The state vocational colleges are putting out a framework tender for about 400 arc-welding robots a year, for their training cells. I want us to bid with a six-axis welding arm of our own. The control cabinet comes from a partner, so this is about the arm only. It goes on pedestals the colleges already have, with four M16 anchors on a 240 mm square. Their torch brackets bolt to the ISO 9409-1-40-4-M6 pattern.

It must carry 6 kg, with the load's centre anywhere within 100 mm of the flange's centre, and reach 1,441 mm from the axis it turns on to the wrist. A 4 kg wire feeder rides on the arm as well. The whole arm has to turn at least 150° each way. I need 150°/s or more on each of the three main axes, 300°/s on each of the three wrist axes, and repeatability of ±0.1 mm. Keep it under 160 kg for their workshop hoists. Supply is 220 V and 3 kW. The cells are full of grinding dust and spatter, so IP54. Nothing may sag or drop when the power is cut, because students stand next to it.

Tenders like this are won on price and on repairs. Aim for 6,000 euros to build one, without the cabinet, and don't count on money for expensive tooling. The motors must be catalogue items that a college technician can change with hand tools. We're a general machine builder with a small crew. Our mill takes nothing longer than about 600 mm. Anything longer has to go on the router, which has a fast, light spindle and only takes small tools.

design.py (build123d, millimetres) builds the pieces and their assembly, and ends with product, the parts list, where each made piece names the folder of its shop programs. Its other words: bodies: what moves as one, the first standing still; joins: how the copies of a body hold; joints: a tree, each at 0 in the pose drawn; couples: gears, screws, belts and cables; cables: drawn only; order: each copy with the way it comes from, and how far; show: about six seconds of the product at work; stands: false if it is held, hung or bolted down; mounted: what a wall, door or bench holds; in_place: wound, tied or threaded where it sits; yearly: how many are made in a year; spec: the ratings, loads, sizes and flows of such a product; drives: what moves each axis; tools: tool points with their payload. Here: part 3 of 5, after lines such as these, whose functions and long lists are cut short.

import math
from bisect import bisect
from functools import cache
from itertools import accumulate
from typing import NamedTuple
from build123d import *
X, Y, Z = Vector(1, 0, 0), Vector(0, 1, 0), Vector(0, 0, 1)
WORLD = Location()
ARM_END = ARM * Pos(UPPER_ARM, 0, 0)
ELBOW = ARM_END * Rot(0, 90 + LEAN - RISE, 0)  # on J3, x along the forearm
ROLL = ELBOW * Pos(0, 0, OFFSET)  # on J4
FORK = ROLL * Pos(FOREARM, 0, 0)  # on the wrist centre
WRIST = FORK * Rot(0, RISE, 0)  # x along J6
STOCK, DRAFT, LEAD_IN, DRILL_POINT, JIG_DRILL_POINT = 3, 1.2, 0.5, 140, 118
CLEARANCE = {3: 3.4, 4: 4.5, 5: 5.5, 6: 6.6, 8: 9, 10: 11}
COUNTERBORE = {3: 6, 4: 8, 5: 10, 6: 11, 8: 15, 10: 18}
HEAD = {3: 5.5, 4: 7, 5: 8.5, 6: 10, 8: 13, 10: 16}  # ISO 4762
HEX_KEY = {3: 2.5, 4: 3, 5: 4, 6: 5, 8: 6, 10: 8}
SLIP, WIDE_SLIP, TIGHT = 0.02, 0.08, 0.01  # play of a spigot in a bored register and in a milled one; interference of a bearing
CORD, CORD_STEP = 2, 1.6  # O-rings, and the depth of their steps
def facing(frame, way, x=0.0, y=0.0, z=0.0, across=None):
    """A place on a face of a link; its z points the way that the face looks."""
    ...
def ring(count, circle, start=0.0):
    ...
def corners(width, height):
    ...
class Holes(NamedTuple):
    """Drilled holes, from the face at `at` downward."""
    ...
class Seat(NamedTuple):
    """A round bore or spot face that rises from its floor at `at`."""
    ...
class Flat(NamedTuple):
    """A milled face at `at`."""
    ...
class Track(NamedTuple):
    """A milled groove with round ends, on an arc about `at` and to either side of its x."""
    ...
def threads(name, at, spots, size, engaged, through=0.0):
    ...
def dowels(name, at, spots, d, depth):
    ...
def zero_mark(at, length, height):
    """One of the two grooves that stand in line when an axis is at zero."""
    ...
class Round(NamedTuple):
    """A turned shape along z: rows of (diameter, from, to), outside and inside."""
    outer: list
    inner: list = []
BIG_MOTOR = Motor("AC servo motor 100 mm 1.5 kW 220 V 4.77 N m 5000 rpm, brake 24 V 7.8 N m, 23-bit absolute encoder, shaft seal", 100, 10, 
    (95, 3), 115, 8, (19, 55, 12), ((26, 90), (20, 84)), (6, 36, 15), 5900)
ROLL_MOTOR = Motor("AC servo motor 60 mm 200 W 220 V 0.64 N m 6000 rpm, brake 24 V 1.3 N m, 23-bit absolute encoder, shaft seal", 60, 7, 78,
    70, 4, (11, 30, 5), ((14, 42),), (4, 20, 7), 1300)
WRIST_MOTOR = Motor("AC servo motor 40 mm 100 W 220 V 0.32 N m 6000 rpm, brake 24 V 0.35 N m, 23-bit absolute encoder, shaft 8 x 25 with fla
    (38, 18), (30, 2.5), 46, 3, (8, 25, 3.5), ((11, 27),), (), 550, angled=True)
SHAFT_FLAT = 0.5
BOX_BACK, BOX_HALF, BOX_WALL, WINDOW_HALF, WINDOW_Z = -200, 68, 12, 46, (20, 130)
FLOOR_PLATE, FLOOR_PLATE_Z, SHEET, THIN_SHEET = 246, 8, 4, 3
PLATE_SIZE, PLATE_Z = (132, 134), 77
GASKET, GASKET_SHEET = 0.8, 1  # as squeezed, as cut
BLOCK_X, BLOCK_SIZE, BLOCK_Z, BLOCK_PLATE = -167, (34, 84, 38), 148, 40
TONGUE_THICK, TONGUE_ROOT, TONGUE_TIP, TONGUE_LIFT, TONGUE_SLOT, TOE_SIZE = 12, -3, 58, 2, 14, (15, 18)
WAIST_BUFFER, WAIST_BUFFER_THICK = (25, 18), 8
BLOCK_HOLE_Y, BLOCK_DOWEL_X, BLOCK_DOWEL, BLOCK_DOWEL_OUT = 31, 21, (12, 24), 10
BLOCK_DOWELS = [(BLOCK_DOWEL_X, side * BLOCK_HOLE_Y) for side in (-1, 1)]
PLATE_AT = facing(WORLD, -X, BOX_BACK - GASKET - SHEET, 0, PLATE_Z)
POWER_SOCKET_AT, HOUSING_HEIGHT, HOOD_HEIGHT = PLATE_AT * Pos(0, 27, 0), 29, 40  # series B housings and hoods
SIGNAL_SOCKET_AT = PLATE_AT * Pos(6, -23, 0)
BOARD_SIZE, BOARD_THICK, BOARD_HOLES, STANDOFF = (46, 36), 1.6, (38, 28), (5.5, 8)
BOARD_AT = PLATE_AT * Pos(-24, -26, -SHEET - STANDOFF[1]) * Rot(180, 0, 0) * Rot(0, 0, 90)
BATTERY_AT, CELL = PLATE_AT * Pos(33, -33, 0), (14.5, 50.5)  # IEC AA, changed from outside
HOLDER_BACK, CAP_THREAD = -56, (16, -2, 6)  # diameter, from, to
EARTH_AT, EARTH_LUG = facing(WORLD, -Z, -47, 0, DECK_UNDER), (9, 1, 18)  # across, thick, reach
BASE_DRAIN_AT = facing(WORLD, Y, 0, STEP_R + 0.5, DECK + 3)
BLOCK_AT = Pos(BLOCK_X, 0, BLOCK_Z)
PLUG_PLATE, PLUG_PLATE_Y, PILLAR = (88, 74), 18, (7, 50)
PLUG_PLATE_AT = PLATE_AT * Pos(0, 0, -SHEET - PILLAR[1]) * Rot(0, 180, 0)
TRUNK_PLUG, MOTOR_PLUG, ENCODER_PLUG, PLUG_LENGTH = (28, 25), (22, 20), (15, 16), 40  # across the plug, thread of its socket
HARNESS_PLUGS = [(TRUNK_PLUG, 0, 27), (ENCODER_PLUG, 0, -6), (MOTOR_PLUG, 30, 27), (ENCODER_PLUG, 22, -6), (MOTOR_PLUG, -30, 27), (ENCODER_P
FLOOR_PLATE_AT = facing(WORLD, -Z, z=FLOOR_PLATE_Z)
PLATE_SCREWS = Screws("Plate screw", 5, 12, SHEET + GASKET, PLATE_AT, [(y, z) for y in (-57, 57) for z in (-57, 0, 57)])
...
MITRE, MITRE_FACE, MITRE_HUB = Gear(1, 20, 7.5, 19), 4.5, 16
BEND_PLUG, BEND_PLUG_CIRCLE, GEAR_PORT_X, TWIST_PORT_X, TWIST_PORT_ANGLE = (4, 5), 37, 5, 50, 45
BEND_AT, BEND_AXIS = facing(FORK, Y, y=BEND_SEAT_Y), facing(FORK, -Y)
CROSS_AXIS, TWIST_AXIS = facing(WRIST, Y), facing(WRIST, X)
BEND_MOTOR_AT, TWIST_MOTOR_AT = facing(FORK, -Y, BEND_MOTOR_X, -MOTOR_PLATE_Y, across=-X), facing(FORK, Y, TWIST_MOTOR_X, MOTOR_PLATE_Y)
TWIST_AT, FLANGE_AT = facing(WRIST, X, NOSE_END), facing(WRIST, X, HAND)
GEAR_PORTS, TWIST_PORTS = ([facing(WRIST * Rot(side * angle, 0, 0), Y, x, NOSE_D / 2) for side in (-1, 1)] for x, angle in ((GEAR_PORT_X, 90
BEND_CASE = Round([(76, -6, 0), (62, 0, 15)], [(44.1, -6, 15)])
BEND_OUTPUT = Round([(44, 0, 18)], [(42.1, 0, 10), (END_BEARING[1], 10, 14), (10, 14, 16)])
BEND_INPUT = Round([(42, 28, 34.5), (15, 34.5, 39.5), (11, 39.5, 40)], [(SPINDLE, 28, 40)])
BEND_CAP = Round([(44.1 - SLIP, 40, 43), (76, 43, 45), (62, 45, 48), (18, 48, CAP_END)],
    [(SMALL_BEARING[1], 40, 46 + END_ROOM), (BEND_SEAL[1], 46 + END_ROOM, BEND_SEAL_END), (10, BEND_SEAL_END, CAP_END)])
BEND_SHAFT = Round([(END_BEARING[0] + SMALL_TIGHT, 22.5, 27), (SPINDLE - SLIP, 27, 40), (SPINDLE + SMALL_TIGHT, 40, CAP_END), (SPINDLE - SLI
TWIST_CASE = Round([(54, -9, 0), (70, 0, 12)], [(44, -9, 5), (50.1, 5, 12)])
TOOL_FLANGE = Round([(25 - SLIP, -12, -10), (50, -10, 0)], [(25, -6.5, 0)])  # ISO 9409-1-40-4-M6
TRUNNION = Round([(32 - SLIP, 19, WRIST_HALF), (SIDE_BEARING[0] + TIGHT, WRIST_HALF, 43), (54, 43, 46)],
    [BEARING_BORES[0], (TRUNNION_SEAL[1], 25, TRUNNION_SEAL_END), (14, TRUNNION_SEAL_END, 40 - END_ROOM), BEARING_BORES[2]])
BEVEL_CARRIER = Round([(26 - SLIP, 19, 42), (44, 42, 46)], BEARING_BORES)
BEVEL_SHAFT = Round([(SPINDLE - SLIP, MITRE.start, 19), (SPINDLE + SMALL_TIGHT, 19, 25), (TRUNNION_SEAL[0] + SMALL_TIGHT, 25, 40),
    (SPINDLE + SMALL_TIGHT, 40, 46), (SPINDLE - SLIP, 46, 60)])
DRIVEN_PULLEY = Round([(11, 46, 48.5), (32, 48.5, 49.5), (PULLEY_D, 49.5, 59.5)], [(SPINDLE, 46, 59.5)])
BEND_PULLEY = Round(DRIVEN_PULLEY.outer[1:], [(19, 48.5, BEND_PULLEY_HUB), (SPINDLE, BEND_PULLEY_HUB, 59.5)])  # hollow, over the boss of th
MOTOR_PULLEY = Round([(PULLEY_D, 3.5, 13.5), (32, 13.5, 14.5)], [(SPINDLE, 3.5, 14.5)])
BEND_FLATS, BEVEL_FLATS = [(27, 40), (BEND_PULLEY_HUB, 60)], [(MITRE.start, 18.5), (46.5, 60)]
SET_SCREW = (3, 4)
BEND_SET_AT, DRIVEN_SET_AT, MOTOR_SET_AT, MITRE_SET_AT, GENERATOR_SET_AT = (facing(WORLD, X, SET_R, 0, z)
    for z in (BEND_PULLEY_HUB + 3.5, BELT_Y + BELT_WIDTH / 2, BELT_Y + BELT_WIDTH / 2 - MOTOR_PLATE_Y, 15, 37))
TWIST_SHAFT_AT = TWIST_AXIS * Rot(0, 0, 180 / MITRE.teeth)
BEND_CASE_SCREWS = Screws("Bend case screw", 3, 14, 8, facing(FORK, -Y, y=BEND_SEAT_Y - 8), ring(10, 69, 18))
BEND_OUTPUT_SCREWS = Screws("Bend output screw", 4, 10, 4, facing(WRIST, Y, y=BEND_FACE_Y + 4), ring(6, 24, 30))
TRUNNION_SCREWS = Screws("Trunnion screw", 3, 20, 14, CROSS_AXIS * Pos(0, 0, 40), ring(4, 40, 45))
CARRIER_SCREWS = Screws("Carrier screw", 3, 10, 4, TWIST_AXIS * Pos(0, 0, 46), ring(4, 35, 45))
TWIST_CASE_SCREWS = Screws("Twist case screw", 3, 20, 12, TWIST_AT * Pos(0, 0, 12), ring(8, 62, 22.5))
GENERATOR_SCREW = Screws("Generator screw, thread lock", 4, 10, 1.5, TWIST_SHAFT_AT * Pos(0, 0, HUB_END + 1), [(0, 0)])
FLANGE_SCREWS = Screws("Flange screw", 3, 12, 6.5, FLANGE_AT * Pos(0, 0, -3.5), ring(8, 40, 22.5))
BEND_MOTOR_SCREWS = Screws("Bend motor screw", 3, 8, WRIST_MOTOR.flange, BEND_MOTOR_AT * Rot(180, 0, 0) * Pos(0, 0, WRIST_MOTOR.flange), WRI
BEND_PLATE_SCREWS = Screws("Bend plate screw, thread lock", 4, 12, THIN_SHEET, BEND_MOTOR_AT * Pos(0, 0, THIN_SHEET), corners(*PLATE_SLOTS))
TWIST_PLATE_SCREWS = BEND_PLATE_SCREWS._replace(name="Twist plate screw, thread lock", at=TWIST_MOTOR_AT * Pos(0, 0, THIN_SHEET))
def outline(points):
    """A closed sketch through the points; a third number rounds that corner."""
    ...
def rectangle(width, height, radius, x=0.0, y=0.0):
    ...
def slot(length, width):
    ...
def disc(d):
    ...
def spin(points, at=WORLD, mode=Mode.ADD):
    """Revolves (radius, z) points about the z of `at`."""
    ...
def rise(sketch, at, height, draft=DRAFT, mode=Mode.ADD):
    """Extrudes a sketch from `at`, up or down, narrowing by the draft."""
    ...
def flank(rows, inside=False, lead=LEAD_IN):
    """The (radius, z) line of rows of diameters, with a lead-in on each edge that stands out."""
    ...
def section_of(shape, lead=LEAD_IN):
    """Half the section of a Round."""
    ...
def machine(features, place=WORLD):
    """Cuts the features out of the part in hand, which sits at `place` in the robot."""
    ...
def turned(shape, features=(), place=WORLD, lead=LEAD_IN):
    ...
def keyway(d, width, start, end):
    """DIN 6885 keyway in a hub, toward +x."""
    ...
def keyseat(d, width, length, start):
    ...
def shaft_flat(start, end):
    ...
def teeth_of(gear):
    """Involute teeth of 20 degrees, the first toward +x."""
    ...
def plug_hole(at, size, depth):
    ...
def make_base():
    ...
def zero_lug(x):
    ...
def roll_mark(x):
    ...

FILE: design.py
# ================================================================ forearm tube


def octagon(x, half_height, wall=0.0):
    """The forearm's section: flat sides, a facet above and below each, and a slight ridge on the parting."""
    side, top, flat = SIDE - wall, half_height - wall, SIDE_FLAT - wall / 4
    shoulder = side - (top - flat) * math.tan(math.radians(FACET))
    half = [(shoulder, top, 4), (side, flat, 6), (side, -flat, 6), (shoulder, -top, 4), (0, -top - 1)]
    return facing(WORLD, X, x) * outline([*half, *((-p[0], -p[1], *p[2:]) for p in half)])


@cache
def tube_skin():
    with BuildPart() as skin:
        loft([octagon(x + k, h) for (x, h), k in zip(TUBE_ROWS, (-9, 0, 0, 9))], ruled=True)
        spin([(0, TUBE_SWELL[0][1]), *TUBE_SWELL[:2], *((*p, 60) for p in TUBE_SWELL[2:4]), TUBE_SWELL[4], (0, TUBE_SWELL[4][1])], facing(WORLD, X), Mode.INTERSECT)
        extrude(outline([(TUBE_X - 2, -80), (TUBE_X - 4, 0), (TUBE_X - 2, 80), (TUBE_END_X + 2, 80), (TUBE_END_X + 4, 0), (TUBE_END_X + 2, -80)]), 90,
            both=True, mode=Mode.INTERSECT)
        zero_lug(TUBE_X + ZERO_LUG[0] / 2 - 1)
    return skin.part


@cache
def tube_room():
    with BuildPart() as room:
        back, front = ROLL_FACE_X + TUBE_WEB, TUBE_END_X - TUBE_FLANGE
        loft([octagon(x, h, TUBE_WALL) for x, h in ((back, 59), (TUBE_ROWS[1][0], 59), TUBE_ROWS[2], (front, HALF_HEIGHT))], ruled=True)
        spin([(0, back - 1), (61, back - 1), (71, 240), (71, front + 1), (0, front + 1)], facing(WORLD, X), Mode.INTERSECT)
        spin([(0, front - 5), (39, front - 5), (39, TUBE_END_X + 50), (0, TUBE_END_X + 55)], facing(WORLD, X))
        rise(slot(EYES_APART + 16, 16), facing(WORLD, Y, EYES_X[0], -SIDE + 2, across=Z), 11, 8, Mode.SUBTRACT)
    return room.part


@cache
def tube_casting():
    with BuildPart() as casting:
        add(tube_skin())
        add(tube_room(), mode=Mode.SUBTRACT)
    return casting.part


TRACK_RUN = RING_PIN[0] / 2 + ROLL_BUFFER[1] - 2 * ROLL_BUFFER_NIP - math.sqrt(TRACK_SIZE[0] ** 2 - ROLL_BUFFER[0] ** 2) / 2  # a buffer's rim bears in the round end
TUBE_BACK = [
    Flat("back face", facing(ROLL, -X, TUBE_X), 170, 170),
    Seat("reducer register", facing(ROLL, -X, ROLL_FACE_X), ROLL_OUTPUT.outer[-1][0] + SLIP, ROLL_FACE_X - TUBE_X, True),
    Seat("sleeve bore", facing(ROLL, -X, ROLL_FACE_X + TUBE_WEB + 1), SLEEVE_D, TUBE_WEB + 1, True),
    ROLL_OUTPUT_SCREWS.clear(depth=TUBE_WEB)._replace(at=facing(ROLL, -X, ROLL_FACE_X)),
    SLEEVE_SCREWS.tapped(TUBE_WEB)._replace(at=facing(ROLL, -X, ROLL_FACE_X)),
    *(Track("buffer track", at, TRACK_R, math.degrees(TRACK_RUN / TRACK_R), *TRACK_SIZE) for at in TRACKS),
]
TUBE_FRONT = [
    Flat("front face", facing(ROLL, X, TUBE_END_X), 170, 150),
    Seat("fork register", facing(ROLL, X, TUBE_END_X - TUBE_FLANGE - 1), FORK_SPIGOT[0], TUBE_FLANGE + 1, True),
    Seat("sleeve face", ROLL_SLEEVE_AT, 41, 6),
    Seat("screw faces", ROLL_SLEEVE_AT, 15, 6, spots=ROLL_OUTPUT_SCREWS.spots),
    dowels("fork dowel", FORK_DOWEL_AT, FORK_DOWEL, DOWEL[0] - SLIP, DOWEL[1] / 2 + 1.5),
]
TUBE_PORTS = [pair.tapped(TUBE_FLANGE + 0.5) for pair in FORK_SCREWS]
TUBE_SIDE = [roll_mark(TUBE_X + ZERO_LUG[0] / 2 - 4), threads("hose clip holes", facing(ROLL, -Y, EYES_X[0], -SIDE), [(0, -EYES_APART / 2), (0, EYES_APART / 2)], 4, 6)]


def make_forearm_tube():
    with BuildPart() as tube:
        add(tube_casting())
        machine(TUBE_BACK + TUBE_FRONT + TUBE_SIDE + TUBE_PORTS, ROLL)
    return tube.part


# ================================================================ wrist fork and its covers


def tongue(back, radius, corner=3.0):
    """A side of the fork: straight from `back`, round about the bend axis."""
    with BuildSketch() as sketch:
        with BuildLine():
            Polyline((0, radius), (back, radius), (back, -radius), (0, -radius))
            ThreePointArc((0, -radius), (radius, 0), (0, radius))
        make_face()
        fillet(sketch.vertices().group_by(Axis.X)[0], corner)
    return sketch.sketch


@cache
def fork_skin():
    with BuildPart() as skin:
        out = FORK_SIDE + 2.5
        for way in (Y, -Y):
            rise(tongue(FORK_BACK - 7.5, HALF_HEIGHT + 1), facing(WORLD, way), out, 1.1)
        for way in (Y, -Y):
            # motor bay and belt room
            side, back, front = facing(WORLD, way, y=way.Y * out), FORK_BACK + 14.5, FORK_ROOT - 8
            rise(rectangle(front - back, 2 * (HALF_HEIGHT - FORK_WALL) + 1, 7, (front + back) / 2), side, -out, 1.1, Mode.SUBTRACT)
            rise(tongue(front - 10, BELT_ROOM_R + 0.3), side, BELT_ROOM_Y - out, 2, Mode.SUBTRACT)
        for way, motor_x in ((-Y, BEND_MOTOR_X), (Y, TWIST_MOTOR_X)):
            # bosses of the cover screws, and the pads of the motor plate
            for x, z in COVER_SPOTS:
                if FORK_BACK + 15 < x < FORK_ROOT:
                    rise(rectangle(14, 12, 4, x, math.copysign(COVER_SCREW_R - 1.6, z)), facing(WORLD, way), out, 1.1)
            for z in (-1, 1):
                rise(rectangle(38, 22, 5, motor_x, z * 34.5), facing(WORLD, way), MOTOR_PLATE_Y + 2.5, 1.1)
    return skin.part


@cache
def fork_gap():
    """The room in which the wrist swings, between two cheeks."""
    with BuildPart() as gap:
        extrude(Pos(0, 0, -60) * rectangle(160, 2 * FORK_GAP, 10, FORK_ROOT + 80), 120)
        for way in (Y, -Y):
            axis = facing(WORLD, way)
            spin([(0, CHEEK_Y), (CHEEK_R - 1, CHEEK_Y, 2), (CHEEK_R, FORK_GAP, CHEEK_FILLET), (HALF_HEIGHT - 1, FORK_GAP), (HALF_HEIGHT - 1, FORK_GAP + 1),
                (0, FORK_GAP + 1)], axis, Mode.SUBTRACT)
            spin([(0, 20), (26, 20), (26, BELT_ROOM_Y), (25, FORK_SIDE + 14), (0, FORK_SIDE + 14)], axis)
    return gap.part


@cache
def fork_casting():
    with BuildPart() as casting:
        add(fork_skin())
        add(fork_gap(), mode=Mode.SUBTRACT)
    return casting.part


def fork_side(side, motor_at, plate_screws, cover_screws):
    return [
        Flat("cover face", side * Pos(-130, 0, 0), 400, 130),
        Flat("motor plate pads", motor_at, 56, MOTOR_PLATE[1] + 2, 5, 5),
        plate_screws.tapped(),
        cover_screws.tapped(),
    ]


FORK_NEAR = [
    *fork_side(NEAR_AT, BEND_MOTOR_AT, BEND_PLATE_SCREWS, NEAR_COVER_SCREWS),
    Seat("reducer face", facing(FORK, -Y, y=BEND_SEAT_Y), BEND_CASE.outer[0][0] + 1, FORK_SIDE + BEND_SEAT_Y + 1),
    Seat("reducer register, rough", facing(FORK, -Y, y=1 - CHEEK_Y), BEND_CASE.outer[1][0] - 0.5, 1 - BEND_SEAT_Y - CHEEK_Y, lead=0.8),
    BEND_CASE_SCREWS.tapped(-BEND_SEAT_Y - CHEEK_Y),
]
FORK_FAR = [
    *fork_side(FAR_AT, TWIST_MOTOR_AT, TWIST_PLATE_SCREWS, FAR_COVER_SCREWS),
    Seat("bearing seat", facing(FORK, Y, y=SIDE_BEARING_Y - 0.3), SIDE_BEARING[1] - TIGHT, BELT_ROOM_Y - SIDE_BEARING_Y + 0.3, True),
    Seat("trunnion clearance", facing(FORK, Y, y=CHEEK_Y - 1), SIDE_BEARING[1] - 2.4, 10),
    Seat("reducer register", facing(FORK, Y, y=BEND_SEAT_Y - 1), BEND_CASE.outer[1][0] + SLIP, -BEND_SEAT_Y - CHEEK_Y + 2, True, lead=0),
    zero_mark(facing(FORK, Y, HALF_HEIGHT + 2, FORK_SIDE - 7), 7, 8),
]
FORK_END = [
    Seat("joint face and spigot", facing(ROLL, -X, TUBE_END_X), 170, 12, spigot=(FORK_SPIGOT[0] - WIDE_SLIP, FORK_SPIGOT[1])),
    Seat("harness hole", facing(ROLL, -X, TUBE_END_X + 17), FORK_GROMMET[0], 22),
    dowels("fork dowel", facing(ROLL, -X, TUBE_END_X), [(y, -z) for y, z in FORK_DOWEL], DOWEL[0] + SLIP, DOWEL[1] / 2 + 1.5),
]
FORK_HEADS = [[Flat("screw head notch", facing(pair.at, side * X, -side * 6, z, 5), 22, 10, 16, 5) for _, z in pair.spots] for side, pair in zip((-1, 1), FORK_SCREWS)]
FORK_PORTS = [pair.clear()._replace(at=pair.at * Pos(0, 0, -pair.grip) * Rot(180, 0, 0)) for pair in FORK_SCREWS]


def make_wrist_fork():
    with BuildPart() as fork:
        add(fork_casting())
        machine(FORK_NEAR + FORK_FAR + FORK_END + sum(FORK_HEADS, []) + FORK_PORTS, FORK)
    return fork.part


def crowned(points, back, draft):
    """Half a section, run straight to `back` and round the bend axis."""
    with BuildPart() as shape:
        extrude(Plane.YZ * outline([*points[1:-1], *((-p[0], *p[1:]) for p in points[-2:0:-1])]), back - 2)
        revolve(Plane.YZ * outline(points), Axis.Z, -180)
        rise(tongue(back, HALF_HEIGHT + 6, 4), Pos(0, 0, -2), points[-1][1] + 3, draft, Mode.INTERSECT)
    return shape.part


@cache
def wrist_cover_shapes():
    """The outside of a wrist cover and its hollow, the joint face at z = 0."""
    crown = SIDE - FORK_SIDE - GASKET
    outside = [(0, -2), (HALF_HEIGHT, -2), (HALF_HEIGHT - 0.2, COVER_RIM, 2), (SIDE_FLAT, crown, 6), (0, crown)]
    inside = [(0, -2), (BELT_ROOM_R + 0.5, -2), (BELT_ROOM_R - 2, 6), (SIDE_FLAT - 2, crown - COVER_WALL, 3), (0, crown - COVER_WALL)]
    # the hump reaches over both motors' places, so that one cover fits either side
    roof, shapes = MOTOR_PLATE_Y + WRIST_MOTOR.shaft[1] + SHAFT_ROOM[1] - FORK_SIDE - GASKET, []
    for points, back, draft, wall in ((outside, FORK_BACK + 0.5, 2, COVER_WALL), (inside, FORK_BACK + 14, 8, 0)):
        start, width = crown - COVER_WALL + wall - 1, SHAFT_ROOM[0] + 2 * wall
        with BuildPart() as shape:
            rise(slot(BEND_MOTOR_X - TWIST_MOTOR_X + width, width), Pos((BEND_MOTOR_X + TWIST_MOTOR_X) / 2, 0, start), roof + wall - start, 5)
            fillet(shape.faces().sort_by(Axis.Z)[-1].edges(), 2)
            add(crowned(points, back, draft))
        shapes.append(shape.part)
    return shapes


@cache
def wrist_cover_casting():
    outside, hollow = wrist_cover_shapes()
    with BuildPart() as casting:
        add(outside)
        add(hollow, mode=Mode.SUBTRACT)
    return casting.part


WRIST_COVER_AT = NEAR_AT * Pos(0, 0, GASKET)
EYE_SPOTS = [(EYES_X[1], -EYES_APART / 2), (EYES_X[1], EYES_APART / 2)]
WRIST_COVER_UNDER = [Flat("joint face", WRIST_COVER_AT * Rot(180, 0, 0) * Pos(-130, 0, 0), 400, 130)]
WRIST_COVER_TOP = [
    Seat("screw notches", NEAR_COVER_SCREWS.at, COUNTERBORE[4], 13, spots=COVER_SPOTS),
    NEAR_COVER_SCREWS.clear(depth=COVER_RIM),
    threads("hose clip holes", facing(FORK, -Y, y=-SIDE), EYE_SPOTS, 3, 0, COVER_WALL),
]


def make_wrist_cover():
    with BuildPart() as cover:
        add(wrist_cover_casting())
        machine(WRIST_COVER_UNDER + WRIST_COVER_TOP, WRIST_COVER_AT)
    return cover.part


# ================================================================ gears


def set_hole(at, hub, bore):
    """The radial thread of a set screw, from the outside of a hub into its bore."""
    return threads("set screw", at * Pos(0, 0, hub / 2 - at.position.X), [(0, 0)], SET_SCREW[0], 0, (hub - bore) / 2)


def spur_gear(blank, gear, key, features=()):
    with BuildPart() as wheel:
        spin(section_of(blank))
        with BuildSketch(Plane.XY.offset(gear.start)):
            Circle(gear.tip / 2 + 1)
            add(teeth_of(gear), mode=Mode.SUBTRACT)
        extrude(amount=gear.end - gear.start, mode=Mode.SUBTRACT)
        keyway(blank.inner[0][0], key[0], *blank.inner[0][1:])
        machine(features)
    return wheel.part


ROLL_PINION_HOLES = [set_hole(PINION_SET_AT, ROLL_PINION_BLANK.outer[0][0], ROLL_MOTOR.shaft[0] + 3)]
ROLL_GEAR_HOLES = [set_hole(GEAR_SET_AT, ROLL_GEAR_BLANK.outer[1][0], ROLL_INPUT.outer[0][0] + 3)]


def make_waist_pinion():
    return spur_gear(WAIST_PINION_BLANK, WAIST_PINION, BIG_MOTOR.key)

def make_centre_gear():
    return spur_gear(CENTRE_GEAR_BLANK, CENTRE_GEAR, SUN_KEY)


def make_roll_pinion():
    return spur_gear(ROLL_PINION_BLANK, ROLL_PINION, ROLL_MOTOR.key, ROLL_PINION_HOLES)


def make_roll_gear():
    return spur_gear(ROLL_GEAR_BLANK, ROLL_GEAR, ROLL_KEY, ROLL_GEAR_HOLES)


def pulley(blank, set_at):
    """A pulley for an HTD 5M belt, with one flange."""
    start, end = next(row[1:] for row in blank.outer if row[0] == PULLEY_D)
    with BuildPart() as wheel:
        spin(section_of(blank, 0.3))
        with BuildSketch(Plane.XY.offset(start)):
            with PolarLocations(PULLEY_D / 2 - GROOVE[1] + GROOVE[0], PULLEY_TEETH):
                SlotOverall(2 * GROOVE[0], GROOVE[0])
        extrude(amount=end - start, mode=Mode.SUBTRACT)
        machine([set_hole(set_at, PULLEY_D, SPINDLE)])
    return wheel.part


def make_motor_pulley():
    return pulley(MOTOR_PULLEY, MOTOR_SET_AT)


def make_bend_pulley():
    return pulley(BEND_PULLEY, BEND_SET_AT)


def make_driven_pulley():
    return pulley(DRIVEN_PULLEY, DRIVEN_SET_AT)


# ================================================================ turned pieces

WAIST_TUBE_HOLES = [WAIST_TUBE_SCREWS.clear()]
LOCATING_PLUG_HOLES = [BIG_PLUG_SCREWS.clear(), threads("grease outlet", BIG_PLUG_SCREWS.at, [(0, 0)], 6, 0, 7)]
PORT_CAP_HOLES = [PORT_SCREWS.clear(3)]
ROLL_SLEEVE_HOLES = [SLEEVE_SCREWS.clear()]
BEND_PORTS = threads("grease ports", BEND_AXIS * Pos(0, 0, BEND_CAP.outer[2][2]), ring(2, BEND_PLUG_CIRCLE), BEND_PLUG[0], BEND_PLUG[1] + 0.5)
BEND_CAP_HOLES = [BEND_CASE_SCREWS.clear(depth=2), BEND_PORTS]
TRUNNION_HOLES = [TRUNNION_SCREWS.clear(6)]
BEVEL_CARRIER_HOLES = [CARRIER_SCREWS.clear()]
TOOL_FLANGE_HOLES = [  # ISO 9409-1-40-4-M6
    FLANGE_SCREWS.clear(3.5),
    threads("tool screws", FLANGE_AT, ring(4, 40, 45), 6, 0, 10),
    dowels("tool pin", FLANGE_AT, ring(1, 40, 90), 6, 7),
    zero_mark(FLANGE_AT * Pos(26.5, 0, -3.5), 5, 4),
]
BEVEL_SHAFT_HOLES = [GENERATOR_SCREW.tapped()._replace(point=JIG_DRILL_POINT)]


def make_waist_tube():
    return turned(WAIST_TUBE, WAIST_TUBE_HOLES, WAIST_TUBE_AT)


def make_locating_plug():
    return turned(LOCATING_PLUG, LOCATING_PLUG_HOLES, BIG_PLUG_AT)


def make_port_cap():
    return turned(PORT_CAP, PORT_CAP_HOLES, PORT_AT)


def make_roll_sleeve():
    return turned(ROLL_SLEEVE, ROLL_SLEEVE_HOLES, ROLL_SLEEVE_AT)


def make_bend_cap():
    return turned(BEND_CAP, BEND_CAP_HOLES, BEND_AXIS)


def make_trunnion():
    return turned(TRUNNION, TRUNNION_HOLES, CROSS_AXIS)


def make_bevel_carrier():
    return turned(BEVEL_CARRIER, BEVEL_CARRIER_HOLES, TWIST_AXIS)


def make_tool_flange():
    return turned(TOOL_FLANGE, TOOL_FLANGE_HOLES, FLANGE_AT)


def spindle(shape, flats, holes=()):
    with BuildPart() as shaft:
        spin(section_of(shape, 0.3))
        for flat in flats:
            shaft_flat(*flat)
        machine(holes, TWIST_SHAFT_AT)
    return shaft.part


def make_bend_shaft():
    return spindle(BEND_SHAFT, BEND_FLATS)


def make_bevel_shaft():
    return spindle(BEVEL_SHAFT, BEVEL_FLATS, BEVEL_SHAFT_HOLES)


# ================================================================ wrist body

WRIST_BORES = [(26, 12, 42), (45, 42, 54), (TWIST_CASE.outer[0][0] + SLIP, 54, NOSE_END)]
WRIST_BODY_FRONT = [TWIST_CASE_SCREWS.tapped(), CARRIER_SCREWS.tapped()]
WRIST_BODY_NEAR = [
    Seat("side", facing(WRIST, -Y, y=-WRIST_HALF), 2 * WRIST_SWING_R, 11),
    Seat("case relief", facing(WRIST, -Y, y=BEND_FACE_Y - 2), BEND_CASE.outer[1][0] + 2, 6),
    Seat("reducer register", facing(WRIST, -Y, y=BEND_FACE_Y), BEND_OUTPUT.outer[0][0] + SLIP, 2, True),
    BEND_OUTPUT_SCREWS.clear()._replace(at=facing(WRIST, -Y, y=BEND_FACE_Y)),
]
WRIST_BODY_FAR = [
    Seat("side", facing(WRIST, Y, y=WRIST_HALF), 2 * WRIST_SWING_R, 11),
    Seat("gear room", BEND_OUTPUT_SCREWS.at, 32, WRIST_HALF - BEND_FACE_Y - BEND_OUTPUT_SCREWS.grip, True),
    zero_mark(facing(WRIST, Y, NOSE_END - 7, NOSE_D / 2 - 1), 18, 2),  # for J5 at one end and J6 at the other
    TRUNNION_SCREWS.tapped(),
]
WRIST_BODY_PORTS = [*(plug_hole(at, 6, 23) for at in GEAR_PORTS), *(plug_hole(at, 6, 15) for at in TWIST_PORTS)]


def wrist_blank():
    """A nose with a round back, bored for the bevel carrier."""
    r = NOSE_D / 2
    with BuildPart() as blank:
        with BuildSketch(Plane.XZ):
            with BuildLine():
                RadiusArc((0, -r), (r, 0), -r)
                Polyline((r, 0), (r, NOSE_END - LEAD_IN), (r - LEAD_IN, NOSE_END), *flank(WRIST_BORES, True)[:1:-1], (WRIST_BORES[0][0] / 2, WRIST_BORES[0][1]),
                    (0, WRIST_BORES[0][1]), (0, -r))
            make_face()
        revolve(axis=Axis.Z)
    return blank.part


def make_wrist_body():
    with BuildPart() as body:
        add(wrist_blank())
        machine(WRIST_BODY_FRONT + WRIST_BODY_NEAR + WRIST_BODY_FAR + WRIST_BODY_PORTS, TWIST_AXIS)
    return body.part


# ================================================================ stop block

STOP_BLOCK_UNDER = [
    Flat("underside", facing(BLOCK_AT, -Z), 160, 160),
    Flat("tongue relief", facing(BLOCK_AT, -Z, TONGUE_ROOT + 35, 0, TONGUE_LIFT), 70, TONGUE_THICK + TONGUE_SLOT, 3, TONGUE_SLOT / 2),
    dowels("block dowels", facing(BLOCK_AT, -Z), BLOCK_DOWELS, BLOCK_DOWEL[0] + SLIP, BLOCK_DOWEL_OUT + 1.5),
]
STOP_BLOCK_TOP = [
    Flat("top", BLOCK_SCREWS.at, 160, 160),
    *(Flat("slot", BLOCK_AT * Pos(TONGUE_ROOT + 35, side * (TONGUE_THICK + TONGUE_SLOT) / 2, -1), 70, TONGUE_SLOT, BLOCK_PLATE) for side in (-1, 1)),
    *(Flat("toe", facing(BLOCK_AT, Z, BLOCK_SIZE[0] / 2 + 8, side * BLOCK_HOLE_Y, TOE_SIZE[1], across=Y), 42, 16, BLOCK_PLATE - TOE_SIZE[1]) for side in (-1, 1)),
    zero_mark(BLOCK_AT * Pos(-DISC_R - BLOCK_X - 4, 0, BLOCK_SIZE[2] - 1), 20, 2),
    BLOCK_SCREWS.clear(),
]


def stop_block_blank():
    """Cut from plate, with stock on both faces and on the tongue's flanks."""
    toe, flank = BLOCK_SIZE[0] / 2 + TOE_SIZE[0], TONGUE_THICK / 2 + STOCK
    half = [(-BLOCK_SIZE[0] / 2, BLOCK_SIZE[1] / 2, 4), (toe, BLOCK_SIZE[1] / 2, 4), (toe, flank, 4), (TONGUE_TIP, flank, 2)]
    with BuildPart() as blank:
        extrude(Pos(0, 0, (BLOCK_SIZE[2] - BLOCK_PLATE) / 2) * outline([*half, *((x, -y, r) for x, y, r in half[::-1])]), BLOCK_PLATE)
    return blank.part


def make_stop_block():
    with BuildPart() as block:
        add(stop_block_blank())
        machine(STOP_BLOCK_UNDER + STOP_BLOCK_TOP, BLOCK_AT)
    return block.part


# ================================================================ sheet pieces


def plate(sketch, thickness, features, place):
    with BuildPart() as sheet:
        extrude(sketch, thickness)
        machine(features, place)
    return sheet.part


CONNECTOR_PLATE_AT = PLATE_AT * Pos(0, 0, -SHEET)
STANDOFFS = [BOARD_AT * Pos(*spot, -STANDOFF[1]) for spot in BOARD_SCREWS.spots]
CONNECTOR_PLATE_HOLES = [
    PLATE_SCREWS.clear(),
    Flat("power socket", POWER_SOCKET_AT * Pos(0, 0, -SHEET), 86, 35, SHEET, 2),  # size 16 B cut-out
    Holes("signal socket", SIGNAL_SOCKET_AT, [(0, 0)], 20.5, SHEET, through=True),
    Holes("battery holder", BATTERY_AT, [(0, 0)], 20.5, SHEET, through=True),
    threads("standoffs", BOARD_AT * Pos(0, 0, -STANDOFF[1]), BOARD_SCREWS.spots, BOARD_SCREWS.size, 0, SHEET),
    threads("pillars", PLUG_PLATE_AT * Pos(0, 0, -PILLAR[1]), PLUG_PLATE_SCREWS.spots, PLUG_PLATE_SCREWS.size, 0, SHEET),
    *(screws.tapped(SHEET) for screws in (POWER_SOCKET_SCREWS, SIGNAL_SOCKET_SCREWS, BATTERY_SCREWS)),
]
PLUG_PLATE_HOLES = [PLUG_PLATE_SCREWS.clear(), *(threads("harness socket", PLUG_PLATE_SCREWS.at, [spot], plug[1], 0, SHEET) for plug, *spot in HARNESS_PLUGS)]
FLOOR_PLATE_HOLES = [FLOOR_SCREWS.clear()]
SHOULDER_CAP_HOLES = [BIG_CAP_SCREWS.clear(), BIG_BRACKET_SCREWS.tapped(SHEET)]
ELBOW_CAP_HOLES = [SMALL_CAP_SCREWS.clear(), SMALL_BRACKET_SCREWS.tapped(SHEET)]
MOTOR_PLATE_HOLES = [
    Holes("motor register", BEND_MOTOR_AT * Pos(0, 0, THIN_SHEET), [(0, 0)], WRIST_MOTOR.pilot[0] + 0.2, THIN_SHEET, through=True),
    *(Flat("tension slot", BEND_MOTOR_AT * Pos(*spot), CLEARANCE[4] + SLOT_TRAVEL, CLEARANCE[4], THIN_SHEET) for spot in BEND_PLATE_SCREWS.spots),
    BEND_MOTOR_SCREWS.tapped(THIN_SHEET),
]
BRACKET_HOLES = [BRACKET_SCREWS.clear(), TURRET_CLAMP_SCREWS.tapped(SHEET)]
LOOP_BRACKET_HOLES = [BIG_BRACKET_SCREWS.clear(), BIG_CLAMP_SCREWS.tapped(SHEET)]
STOP_RING_HOLES = [dowels("ring pins", STOP_RING_AT * Pos(0, 0, STOP_RING[2]), RING_PINS, RING_PIN[0] - SLIP, STOP_RING[2] + 1.5)._replace(through=True)]


def make_connector_plate():
    return plate(rectangle(*PLATE_SIZE, 6), SHEET, CONNECTOR_PLATE_HOLES, CONNECTOR_PLATE_AT)


def make_plug_plate():
    return plate(rectangle(*PLUG_PLATE, 8, 0, PLUG_PLATE_Y), SHEET, PLUG_PLATE_HOLES, PLUG_PLATE_AT)


def make_floor_plate():
    return plate(disc(FLOOR_PLATE), THIN_SHEET, FLOOR_PLATE_HOLES, FLOOR_PLATE_AT)


def make_shoulder_cap():
    return plate(disc(BIG_MOUTH + 2 * CAP_RIM), SHEET, SHOULDER_CAP_HOLES, BIG_CAP_AT)


def make_elbow_cap():
    return plate(disc(SMALL_MOUTH + 2 * CAP_RIM), SHEET, ELBOW_CAP_HOLES, SMALL_CAP_AT)


def make_motor_plate():
    return plate(rectangle(*MOTOR_PLATE, 3), THIN_SHEET, MOTOR_PLATE_HOLES, BEND_MOTOR_AT)


def make_harness_bracket():
    under, inside, outside = BRACKET_RISE - SHEET, SHEET, 2 * SHEET
    with BuildPart() as bracket:
        side = outline([(-BRACKET_FOOT, 0), (SHEET, 0, outside), (SHEET, under, inside), (BRACKET_TOP, under), (BRACKET_TOP, BRACKET_RISE),
            (0, BRACKET_RISE, outside), (0, SHEET, inside), (-BRACKET_FOOT, SHEET)])
        extrude(Plane.XZ * side, BRACKET_WIDTH / 2, both=True)
        machine(BRACKET_HOLES, BRACKET_AT)
    return bracket.part


def make_loop_bracket():
    with BuildPart() as bracket:
        side = outline([(0, LOOP_BRACKET_RISE), (0, 0, 2 * SHEET), (LOOP_FOOT, 0), (LOOP_FOOT, SHEET), (SHEET, SHEET, SHEET), (SHEET, LOOP_BRACKET_RISE)])
        extrude(Plane.XZ * side, CLAMP_SIZE[1] / 2, both=True)
        machine(LOOP_BRACKET_HOLES, LOOP_BRACKETS[0])
    return bracket.part


def stop_ring_blank():
    bore, outside, thick = STOP_RING
    with BuildPart() as blank:
        with BuildSketch() as sketch:
            Circle(outside / 2)
            Rectangle(*STOP_TAB, align=(Align.MIN, Align.CENTER))
            fillet(sketch.vertices().filter_by(lambda corner: abs(corner.Y) > 1), 1)
            Circle(bore / 2, mode=Mode.SUBTRACT)
        extrude(amount=thick)
    return blank.part


def make_roll_stop_ring():
    with BuildPart() as stop:
        add(stop_ring_blank())
        machine(STOP_RING_HOLES, STOP_RING_AT)
    return stop.part


SQUEEZE = Pos(0, 0, (GASKET - GASKET_SHEET) / 2)
PLATE_GASKET_AT = facing(WORLD, -X, BOX_BACK, 0, PLATE_Z) * SQUEEZE


def make_plate_gasket():
    with BuildPart() as gasket:
        extrude(rectangle(*PLATE_SIZE, 6), GASKET_SHEET)
        extrude(rectangle(2 * WINDOW_HALF, WINDOW_Z[1] - WINDOW_Z[0], 8, 0, PLATE_Z - sum(WINDOW_Z) / 2), GASKET_SHEET, mode=Mode.SUBTRACT)
        machine([PLATE_SCREWS.clear()], PLATE_GASKET_AT)
    return gasket.part


def make_wrist_gasket():
    with BuildPart() as gasket:
        extrude(tongue(FORK_BACK + 0.5, HALF_HEIGHT - 0.2), GASKET_SHEET)
        extrude(tongue(FORK_BACK + 14, BELT_ROOM_R + 0.5), GASKET_SHEET, mode=Mode.SUBTRACT)
        machine([NEAR_COVER_SCREWS.clear()], NEAR_AT * SQUEEZE)
    return gasket.part


def buffer_pad(size, thick):
    with BuildPart() as strip:
        Box(*size, thick, align=(Align.CENTER, Align.CENTER, Align.MIN))
    return strip.part


def make_waist_buffer():
    return buffer_pad(WAIST_BUFFER, WAIST_BUFFER_THICK)


def make_elbow_buffer():
    return buffer_pad(ELBOW_BUFFER, ELBOW_BUFFER_THICK)


def make_battery_board():
    with BuildPart() as board:
        extrude(rectangle(*BOARD_SIZE, 2), BOARD_THICK)
        with Locations(*BOARD_SCREWS.spots):
            Hole(1.6)
    return board.part


# ================================================================ bought: motors

BRAKE_SHARE = 0.22  # of a motor's length


def motor_body(motor, start, end):
    """A length of the square body, its corners hollowed for the screws."""
    with BuildSketch(Plane.XY.offset(start)) as body:
        add(rectangle(motor.side, motor.side, motor.side / 20))
        with Locations(*corners(motor.side, motor.side)):
            bay = 2 * (motor.side / 2 - motor.bolts[0][0]) + HEAD[motor.screw] + 1
            RectangleRounded(bay, bay, HEAD[motor.screw] / 2, mode=Mode.SUBTRACT)
    extrude(body.sketch, end - start, dir=Z)


def journal(motor):
    return motor.shaft[0] + 3


def magnet_rows(motor):
    """Diameter, start and end of the rotor's magnets."""
    return round(0.53 * motor.side), round((BRAKE_SHARE - 0.92) * motor.length), round(-0.2 * motor.length)


def motor_plug(motor, which=0):
    """The mouth of the power plug (0) or the encoder plug (1), in the motor's own place."""
    along = (BRAKE_SHARE - 1) * motor.length + 0.6 * motor.plugs[0][0] if which == 0 else -motor.length - motor.cap[1] / 2
    if motor.angled:
        return facing(WORLD, -Y, motor.plugs[which][1], -motor.plugs[which][0], round(along))
    return facing(WORLD, X, motor.plugs[which][1], 0, round(along))


def plug_on(motor, which, seat):
    d, reach = motor.plugs[which]
    if motor.angled:
        mouth = motor_plug(motor, which)
        extrude(facing(WORLD, X, seat - 2, 0, mouth.position.Z) * rectangle(d + 1, d + 1, 1.5), reach - seat + 3 + d / 2)
        spin(section_of(Round([(d, -d, 0)])), mouth)
        return
    foot = motor_plug(motor, which) * Pos(0, 0, seat - reach)
    extrude(foot * Pos(0, 0, -2) * rectangle((1.2 if which else 1.6) * d, 1.15 * d, d / 8), 2 + (reach - seat) / 3)
    spin(section_of(Round([(0.85 * d, 0, (reach - seat) / 2), (d, (reach - seat) / 2, reach - seat)])), foot)


def motor_stator(motor):
    core, start, end = magnet_rows(motor)
    back = (BRAKE_SHARE - 1) * motor.length
    with BuildPart() as stator:
        extrude(rectangle(motor.side, motor.side, motor.side / 20), -motor.flange)
        motor_body(motor, back, -motor.flange)
        spin(section_of(Round([(motor.pilot[0], -2, motor.pilot[1])]), 0.3))
        plug_on(motor, 0, motor.side / 2)
        spin(section_of(Round([(journal(motor) + 0.1, back - 2, start - 1), (core + 1, start - 1, end + 1), (journal(motor) + 0.1, end + 1, 10)]), 0.1),
            mode=Mode.SUBTRACT)
        with Locations(*motor.bolts):
            Hole(CLEARANCE[motor.screw] / 2)
    return stator.part


def rotor_threads(motor, screw=None):
    return [threads("end screw", Pos(0, 0, motor.shaft[1]), [(0, 0)], screw.size, screw.length - screw.grip)] if screw else []


def motor_rotor(motor, screw=None):
    core, start, end = magnet_rows(motor)
    d, tip, shoulder = motor.shaft
    with BuildPart() as rotor:
        spin(section_of(Round([(journal(motor), -motor.length - 8, start), (core, start, end), (journal(motor), end, shoulder), (d, shoulder, tip)]), 0.3))
        if motor.key:
            keyseat(d, *motor.key)
        else:
            shaft_flat(shoulder + 1, tip)
        machine(rotor_threads(motor, screw))
    return rotor.part


def motor_brake(motor):
    with BuildPart() as brake:
        motor_body(motor, -motor.length, (BRAKE_SHARE - 1) * motor.length)
        Hole(journal(motor) / 2 + 0.5)
    return brake.part


def motor_encoder(motor):
    across, length = motor.cap
    with BuildPart() as encoder:
        with BuildSketch(Plane.XY.offset(-motor.length)):
            RegularPolygon(across / 2, 8, major_radius=False, rotation=22.5)
        extrude(amount=-length)
        chamfer(encoder.faces().sort_by(Axis.Z)[0].edges(), across / 30)
        if len(motor.plugs) > 1:
            plug_on(motor, 1, across / 2)
        extrude(Pos(0, 0, -motor.length) * disc(journal(motor) + 1), -9, mode=Mode.SUBTRACT)
    return encoder.part


# ================================================================ bought: reducers, their teeth left out

WAIST_OUTPUT_THREADS, SHOULDER_OUTPUT_THREADS, ELBOW_OUTPUT_THREADS = [WAIST_OUTPUT_SCREWS.tapped()], [SHOULDER_OUTPUT_SCREWS.tapped()], [ELBOW_OUTPUT_SCREWS.tapped()]
ROLL_OUTPUT_THREADS, BEND_OUTPUT_THREADS, TWIST_OUTPUT_THREADS = [ROLL_OUTPUT_SCREWS.tapped()], [BEND_OUTPUT_SCREWS.tapped(8)], [FLANGE_SCREWS.tapped()]
BEND_CASE_HOLES = [BEND_CASE_SCREWS.clear()]
SMALL_HUB_AT = facing(ARM_END, Y, y=ELBOW_SEAT_Y)


def keyed_shaft(shape, key):
    with BuildPart() as shaft:
        spin(section_of(shape))
        keyseat(shape.outer[-1][0], *key)
    return shaft.part


def input_gear(shape, motor):
    with BuildPart() as gear:
        spin(section_of(shape))
        keyway(motor.shaft[0], motor.key[0], *shape.inner[0][1:])
    return gear.part


def wave_generator(shape, flat, holes=()):
    """Its bore has a flat, which the shaft drives."""
    start, end = max(flat[0] + 0.5, shape.inner[0][1]), min(flat[1] - 0.5, shape.inner[0][2])
    with BuildPart() as generator:
        spin(section_of(shape, 0.2))
        with Locations((SPINDLE / 2 - SHAFT_FLAT, 0, start)):
            Box(1, 4.5, end - start, align=(Align.MIN, Align.CENTER, Align.MIN))
        machine(holes)
    return generator.part


def mitre_gear():
    """Straight teeth that run to the cones' common apex at the origin."""
    cone = MITRE.module * MITRE.teeth / math.sqrt(2)
    toe, tip, root = 1 - MITRE_FACE / cone, MITRE.module, -1.25 * MITRE.module

    def point(height, share=1.0):
        return share * (cone + height) / math.sqrt(2), share * (cone - height) / math.sqrt(2)

    gap = [(0.42, root), (0.56, -0.6), (0.84, 0), (1.14, 0.5), (1.64, 1.2)]
    gap = [*gap, *((-u, v) for u, v in gap[::-1])]
    with BuildPart() as gear:
        spin([(SPINDLE / 2, MITRE.start), (point(root, toe)[0] - 0.1, MITRE.start), point(tip, toe), point(tip),
            (MITRE_HUB / 2, cone * math.sqrt(2) - MITRE_HUB / 2), (MITRE_HUB / 2, MITRE.end - 1), (5.5, MITRE.end), (SPINDLE / 2, MITRE.end)])
        with BuildPart(mode=Mode.PRIVATE) as space:
            along = (X + Z).normalized()
            loft([Plane(along * cone * share, x_dir=Y, z_dir=-along) * outline([(u * share, v * share) for u, v in gap]) for share in (toe - 0.05, 1.05)], ruled=True)
        with PolarLocations(0, MITRE.teeth):
            add(space.part, mode=Mode.SUBTRACT)
        machine(MITRE_THREADS)
    return gear.part


MITRE_THREADS, GENERATOR_THREADS = [set_hole(MITRE_SET_AT, MITRE_HUB, SPINDLE)], [set_hole(GENERATOR_SET_AT, BEND_INPUT.outer[1][0], SPINDLE)]


def belt(length):
    """Its back, from the bend axis to the motor; the teeth are left out."""
    span = (length - PULLEY_TEETH * BELT_PITCH) / 2
    with BuildPart() as loop:
        with BuildSketch():
            with Locations((-span / 2, 0)):
                SlotCenterToCenter(span, PULLEY_D + 2 * BELT_BACK)
                SlotCenterToCenter(span, PULLEY_D, mode=Mode.SUBTRACT)
        extrude(amount=BELT_WIDTH)
    return loop.part


# ================================================================ bought: standard parts


def hex_socket(top, across, depth):
    with BuildSketch(Plane.XY.offset(top)) as socket:
        RegularPolygon(across / 2, 6, major_radius=False)
    extrude(socket.sketch, -depth, mode=Mode.SUBTRACT)


@cache
def cap_screw(size, length):
    r, head, edge = size / 2, HEAD[size] / 2, size / 10
    with BuildPart() as screw:
        spin([(0, -length), (r - edge, -length), (r, edge - length), (r, 0), (head, 0), (head, size - edge), (head - edge, size), (0, size)])
        hex_socket(size, HEX_KEY[size], 0.55 * size)
    return screw.part


def screws(group):
    return [place * cap_screw(group.size, group.length) for place in group.places()]


def set_screw(size, length):
    r = size / 2
    with BuildPart() as screw:
        spin([(0, -length), (0.8 * r, -length), (r, 0.2 * r - length), (r, 0), (0, 0)])
        hex_socket(0, size / 2, 0.39 * length)
    return screw.part


def pin(d, length):
    return turned(Round([(d, 0, length)]), lead=d / 10)


def bush(bore, outside, width):
    return turned(Round([(outside, 0, width)], [(bore, 0, width)]), lead=0.2)


def bearing_rings(bore, outside, width):
    race = round(bore + 0.32 * (outside - bore), 1)
    return bush(bore, race, width), bush(race + 0.1, outside, width)


def oil_seal(shaft, outside, width):
    """Its lip lies on the shaft; the open side faces z = 0."""
    r, rim = shaft / 2, outside / 2
    k = min(1, (rim - r) / 5)  # the small seals have a finer section
    with BuildPart() as seal:
        spin([(rim, 0), (rim, width), (r + k, width), (r + k, 3.5 * k), (r, 2 * k), (r, 1.5 * k), (r + k, 0.5 * k), (r + 2.5 * k, 0.5 * k), (r + 2.5 * k, width - 2 * k),
            (rim - 1.5 * k, width - 2 * k), (rim - 1.5 * k, 0)])
    return seal.part


def o_ring(bore):
    with BuildPart() as seal:
        Torus((bore + CORD) / 2, CORD / 2)
    return seal.part


def parallel_key(width, length, _):
    with BuildPart() as key:
        extrude(slot(length, width), width)
    return key.part


def stop_buffer():
    return turned(Round([(STOP_STUD[0], -STOP_STUD[1], 0), (STOP_BUFFER[0], 0, STOP_BUFFER[1])]), lead=1)


def roll_buffer():
    """A length of round cord, as it lies in its track."""
    d, length = ROLL_BUFFER
    with BuildPart() as cord:
        revolve(Plane.XZ * Pos(TRACK_R, 0) * disc(d), Axis.Z, math.degrees(length / TRACK_R))
    return cord.part


NIPPLE_THREAD = (8, 7)


def grease_nipple():
    d, length = NIPPLE_THREAD
    with BuildPart() as nipple:
        spin([(0, -length), (d / 2 - 0.5, -length), (d / 2, 0.5 - length), (d / 2, 3), (2.2, 4.5), (2.2, 6), (3.25, 7.2), (3.25, 8), (1.8, 10), (0, 10)])
        with BuildSketch():
            RegularPolygon(4.5, 6, major_radius=False)
        extrude(amount=3.5)
    return nipple.part


def harness_plug(plug):
    """A socket that is screwed into the plug plate, with its plug on."""
    across, thread = plug
    return turned(Round([(thread, -SHEET - 2, 0), (thread + 4, 0, 3), (across - 3, 3, 8), (across, 8, 22), (across - 3, 22, PLUG_LENGTH)]))


def heavy_flange(group):
    """The outline of a bulkhead housing's flange, and of its insert."""
    length = 2 * group.spots[0][0] + 10
    return rectangle(length, 43, 4), rectangle(length - 30, 34, 6)


def round_flange():
    return rectangle(26, 26, 2), disc(20)


def socket_gasket(group, flange, insert):
    with BuildPart() as gasket:
        extrude(flange, GASKET_SHEET)
        extrude(insert, GASKET_SHEET, mode=Mode.SUBTRACT)
        with Locations(*group.spots):
            Hole(CLEARANCE[group.size] / 2)
    return gasket.part


def bend_guard(d, at):
    """A rubber sleeve that thins toward its tip."""
    length, root, tip = GUARD
    spin([(0, 0), (d / 2 + root, 0), (d / 2 + tip, length), (0, length)], at)

def heavy_socket(group, height, behind, hood=0):
    """A bulkhead housing with its insert and locking lever; with a hood, the plug is on."""
    length, (flange, insert), seat = 2 * group.spots[0][0] + 10, heavy_flange(group), Pos(0, 0, GASKET)
    with BuildPart() as socket:
        extrude(seat * flange, group.grip - GASKET)
        extrude(seat * rectangle(length - 20, 43, 5), height - GASKET)
        extrude(seat * insert, -behind - GASKET)
        for side in (-1, 1):
            extrude(facing(WORLD, side * Y, 0, side * 21, height - 11) * rectangle(length - 32, 9, 3), 3)
        if hood:
            rise(rectangle(length - 21, 42, 5), Pos(0, 0, height), hood, 6)
            for d, x in HOOD_GLANDS:
                gland = Pos(x, 0, height + hood)
                with BuildSketch(Plane(gland)):
                    RegularPolygon(0.75 * d + 2, 6, major_radius=False, rotation=30)
                extrude(amount=10)
                bend_guard(d, gland)
                extrude(gland * disc(d), GUARD[0], mode=Mode.SUBTRACT)
        else:
            extrude(Pos(0, 0, height) * rectangle(length - 28, 35, 3), -8, mode=Mode.SUBTRACT)
        with Locations(*group.spots):
            Hole(CLEARANCE[group.size] / 2)
    return socket.part


def flanged(shape):
    """A round body on a square flange."""
    with BuildPart() as body:
        extrude(Pos(0, 0, GASKET) * round_flange()[0], SIGNAL_SOCKET_SCREWS.grip - GASKET)
        extrude(round_flange()[1].scale(0.9), SIGNAL_SOCKET_SCREWS.grip, mode=Mode.SUBTRACT)
        spin(section_of(shape, 0.2))
        with Locations(*SIGNAL_SOCKET_SCREWS.spots):
            Hole(CLEARANCE[3] / 2)
    return body.part


CELL_FLOOR = CAP_THREAD[1] - CELL[1] - 1.5  # room for the cap's contact spring, which is left out
SIGNAL_SOCKET = Round([(20, -14, 1), (21, 1, 8), (23, 8, 17)], [(17, 7, 17)])
BATTERY_HOLDER = Round([(20, HOLDER_BACK, CAP_THREAD[2])], [(CELL[0] + 0.2, CELL_FLOOR, CAP_THREAD[1]), CAP_THREAD])
BATTERY_CAP = Round([CAP_THREAD, (20, CAP_THREAD[2], CAP_THREAD[2] + 5)])
STANDOFF_THREADS = [threads("board screw", Pos(0, 0, STANDOFF[1]), [(0, 0)], BOARD_SCREWS.size, BOARD_SCREWS.length - BOARD_THICK)]
PILLAR_THREADS = [threads("plug plate screw", Pos(0, 0, PILLAR[1]), [(0, 0)], PLUG_PLATE_SCREWS.size, PLUG_PLATE_SCREWS.length - SHEET)]


def standoff(size, tapped):
    with BuildPart() as post:
        with BuildSketch():
            RegularPolygon(size[0] / 2, 6, major_radius=False)
        extrude(amount=size[1])
        extrude(disc(tapped[0].thread), -SHEET)
        machine(tapped)
    return post.part


def earth_lug():
    across, thick, reach = EARTH_LUG
    with BuildPart() as lug:
        extrude(disc(across), thick)
        extrude(rectangle(reach - 4, 5, 0.5, 2 - reach / 2), thick)
        extrude(facing(WORLD, -X, -reach / 2, 0, 2.6) * disc(5), reach / 2)
        Hole(CLEARANCE[EARTH_SCREW.size] / 2)
    return lug.part


def grommet(size, leads):
    """Drawn a little larger than its hole; it grips each cable."""
    with BuildPart() as insert:
        extrude(disc(size[0] + 0.4), size[1])
        for d, x, y in leads:
            extrude(Pos(x, y) * disc(d), size[1], mode=Mode.SUBTRACT)
    return insert.part


def tube_liner(tube, bore, out=0):
    """Slit, and drawn a little larger than its tube's bore, against which it springs."""
    d, start, end = tube.inner[0]
    start, end = start - out, end + out
    with BuildPart() as liner:
        spin(section_of(Round([(d + 0.3, start, end)], [(bore, start, end)]), 0.2))
        extrude(Pos(0, 0, start) * rectangle(6, 2, 0.2, d / 2), end - start, mode=Mode.SUBTRACT)
    return liner.part


def lead_grommet():
    """A rim with a membrane, which the cables pass at a slant."""
    way = Vector(LEAD_WAY[1], LEAD_WAY[2], LEAD_WAY[0])
    with BuildPart() as insert:
        extrude(rectangle(LEAD_WINDOW[0] + 0.4, LEAD_WINDOW[1] + 0.4, LEAD_WINDOW[2] + 0.2), 8)
        for z, height in ((0, 4), (6, 2)):
            extrude(Pos(0, 0, z) * rectangle(LEAD_WINDOW[0] - 3, LEAD_WINDOW[1] - 3, LEAD_WINDOW[2] - 1.5), height, mode=Mode.SUBTRACT)
        for d, aside in ELBOW_LEADS:
            extrude(Plane((0, aside, 5), z_dir=way) * disc(d), 5, both=True, mode=Mode.SUBTRACT)
    return insert.part


def harness_clamp(guarded=False):
    with BuildPart() as clamp:
        extrude(rectangle(*CLAMP_SIZE[:2], 4), CLAMP_SIZE[2])
        for d, y in TRUNKS if guarded else ():
            bend_guard(d, facing(WORLD, X, CLAMP_SIZE[0] / 2, y, CLAMP_AXIS))
        for d, y in TRUNKS:
            extrude(facing(WORLD, X, 0, y, CLAMP_AXIS) * disc(d), CLAMP_SIZE[0] + GUARD[0], both=True, mode=Mode.SUBTRACT)
        with Locations(*CLAMP_HOLES):
            Hole(CLEARANCE[4] / 2)
    return clamp.part


# ================================================================ assembly

NIPPLES = [at * Pos(0, 0, 1.5) for at in (WAIST_PLUG_AT, SHOULDER_PLUG_AT, NECK_PLUG_AT)]
DRAIN_PLUGS = [at * Pos(0, 0, -0.5) for at in (BASE_DRAIN_AT, BIG_PLUG_SCREWS.at, SMALL_PLUG_SCREWS.at, NECK_DRAIN_AT)]
PILLARS = [PLUG_PLATE_AT * Pos(*spot, -PILLAR[1]) for spot in PLUG_PLATE_SCREWS.spots]
SOCKETS = [PLUG_PLATE_SCREWS.at * Pos(*spot) for _, *spot in HARNESS_PLUGS]
BLANKS = [at * Pos(*spot, SIDE - FORK_SIDE) for at in (NEAR_AT, FAR_AT) for spot in EYE_SPOTS]
# Warning labels beside the motors of J2 and J3: on the milled top of the turret's gusset, and on the side pad of the elbow housing
LABEL, LABEL_THICK = (30, 18), 0.5
LABELS = [Pos(GATE_X, 24, GUSSET_CORNER[1]), facing(ELBOW, -Y, SIDE_PAD_AT[0], SIDE_PAD_Y, SIDE_PAD_AT[1])]
LOOP_CLAMPS = [TURRET_CLAMP_AT, BIG_CLAMP_AT, SMALL_CLAMP_AT]
ROLL_BUFFERS = [at * Pos(0, 0, TRACK_SIZE[1] / 2) * Rot(flip, 0, 0) * Rot(0, 0, math.degrees((RING_PIN[0] / 2 - ROLL_BUFFER_NIP) / TRACK_R)) for at in TRACKS for flip in (0, 180)]
WRIST_MOTORS = [BEND_MOTOR_AT, TWIST_MOTOR_AT]
SPINDLE_AXES = [CROSS_AXIS, TWIST_SHAFT_AT]
SMALL_BEARINGS = [BEND_AXIS * Pos(0, 0, SPINDLE_BEARINGS[1]), *(axis * Pos(0, 0, z) for axis in SPINDLE_AXES for z in SPINDLE_BEARINGS)]
SET_SCREWS = [ROLL_ROTOR_AT * PINION_SET_AT, ROLL_INPUT_AT * GEAR_SET_AT, *(at * MOTOR_SET_AT for at in WRIST_MOTORS), BEND_AXIS * BEND_SET_AT,
    CROSS_AXIS * DRIVEN_SET_AT, *(at * MITRE_SET_AT for at in SPINDLE_AXES), BEND_AXIS * GENERATOR_SET_AT]
END_BEARING_AT, SIDE_BEARING_AT = BEND_AXIS * Pos(0, 0, 23), CROSS_AXIS * Pos(0, 0, SIDE_BEARING_Y)


def case_ring(case):
    return case.outer[0][0] - 2 * CORD


def under_case(case, at):
    return at * Pos(0, 0, case.outer[0][1] - CORD_STEP / 2)


def under_pilot(motor, at):
    return at * Pos(0, 0, motor.pilot[1] + CORD_STEP / 2)


if __name__ == "__main__":
    wrist_cover, wrist_gasket, locating_plug, motor_plate = make_wrist_cover(), make_wrist_gasket(), make_locating_plug(), make_motor_plate()
    motor_pulley, bevel_shaft, mitre = make_motor_pulley(), make_bevel_shaft(), mitre_gear()
    main_stator, main_rotor, main_brake, main_encoder = motor_stator(BIG_MOTOR), motor_rotor(BIG_MOTOR, PINION_SCREW), motor_brake(BIG_MOTOR), motor_encoder(BIG_MOTOR)
    wrist_stator, wrist_rotor, wrist_brake, wrist_encoder = motor_stator(WRIST_MOTOR), motor_rotor(WRIST_MOTOR), motor_brake(WRIST_MOTOR), motor_encoder(WRIST_MOTOR)
    sun_rings, small_rings, end_rings, side_rings = (bearing_rings(*size) for size in (SUN_BEARING, SMALL_BEARING, END_BEARING, SIDE_BEARING))
    waist_buffer, elbow_buffer, loop_bracket = make_waist_buffer(), make_elbow_buffer(), make_loop_bracket()
    main_motors, main_rotors = (WAIST_MOTOR_AT, SHOULDER_MOTOR_AT), (WAIST_ROTOR_AT, SHOULDER_MOTOR_AT)
    assembly = Compound(children=[
        make_base(),  # Base-1
        FLOOR_PLATE_AT * make_floor_plate(),  # Floor plate-1
        *screws(FLOOR_SCREWS),  # Floor screw
        PLATE_GASKET_AT * make_plate_gasket(),  # Plate gasket-1
        CONNECTOR_PLATE_AT * make_connector_plate(),  # Connector plate-1
        *screws(PLATE_SCREWS),  # Plate screw
        POWER_SOCKET_AT * SQUEEZE * socket_gasket(POWER_SOCKET_SCREWS, *heavy_flange(POWER_SOCKET_SCREWS)),  # Power socket gasket-1
        POWER_SOCKET_AT * heavy_socket(POWER_SOCKET_SCREWS, HOUSING_HEIGHT, 18),  # Power socket-1
        *screws(POWER_SOCKET_SCREWS),  # Power socket screw
        *[at * SQUEEZE * socket_gasket(SIGNAL_SOCKET_SCREWS, *round_flange()) for at in (SIGNAL_SOCKET_AT, BATTERY_AT)],  # Flange gasket
        SIGNAL_SOCKET_AT * flanged(SIGNAL_SOCKET),  # Signal socket-1
        *screws(SIGNAL_SOCKET_SCREWS),  # Signal socket screw
        *[at * standoff(STANDOFF, STANDOFF_THREADS) for at in STANDOFFS],  # Standoff
        *[at * standoff(PILLAR, PILLAR_THREADS) for at in PILLARS],  # Pillar
        PLUG_PLATE_AT * make_plug_plate(),  # Plug plate-1
        *screws(PLUG_PLATE_SCREWS),  # Plug plate screw, thread lock
        SOCKETS[0] * harness_plug(TRUNK_PLUG),  # Trunk connector-1
        *[at * harness_plug(MOTOR_PLUG) for at in SOCKETS[2::2]],  # Motor connector
        *[at * harness_plug(ENCODER_PLUG) for at in SOCKETS[1::2]],  # Encoder connector
        BOARD_AT * make_battery_board(),  # Battery board-1
        *screws(BOARD_SCREWS),  # Board screw
        BATTERY_AT * flanged(BATTERY_HOLDER),  # Battery holder-1
        BATTERY_AT * Pos(0, 0, CELL_FLOOR) * turned(Round([(CELL[0], 0, CELL[1])])),  # Battery-1
        BATTERY_AT * turned(BATTERY_CAP),  # Battery cap-1
        *screws(BATTERY_SCREWS),  # Battery holder screw
        *[at * earth_lug() for at in (EARTH_AT, ARM_EARTH_AT)],  # Earth lug
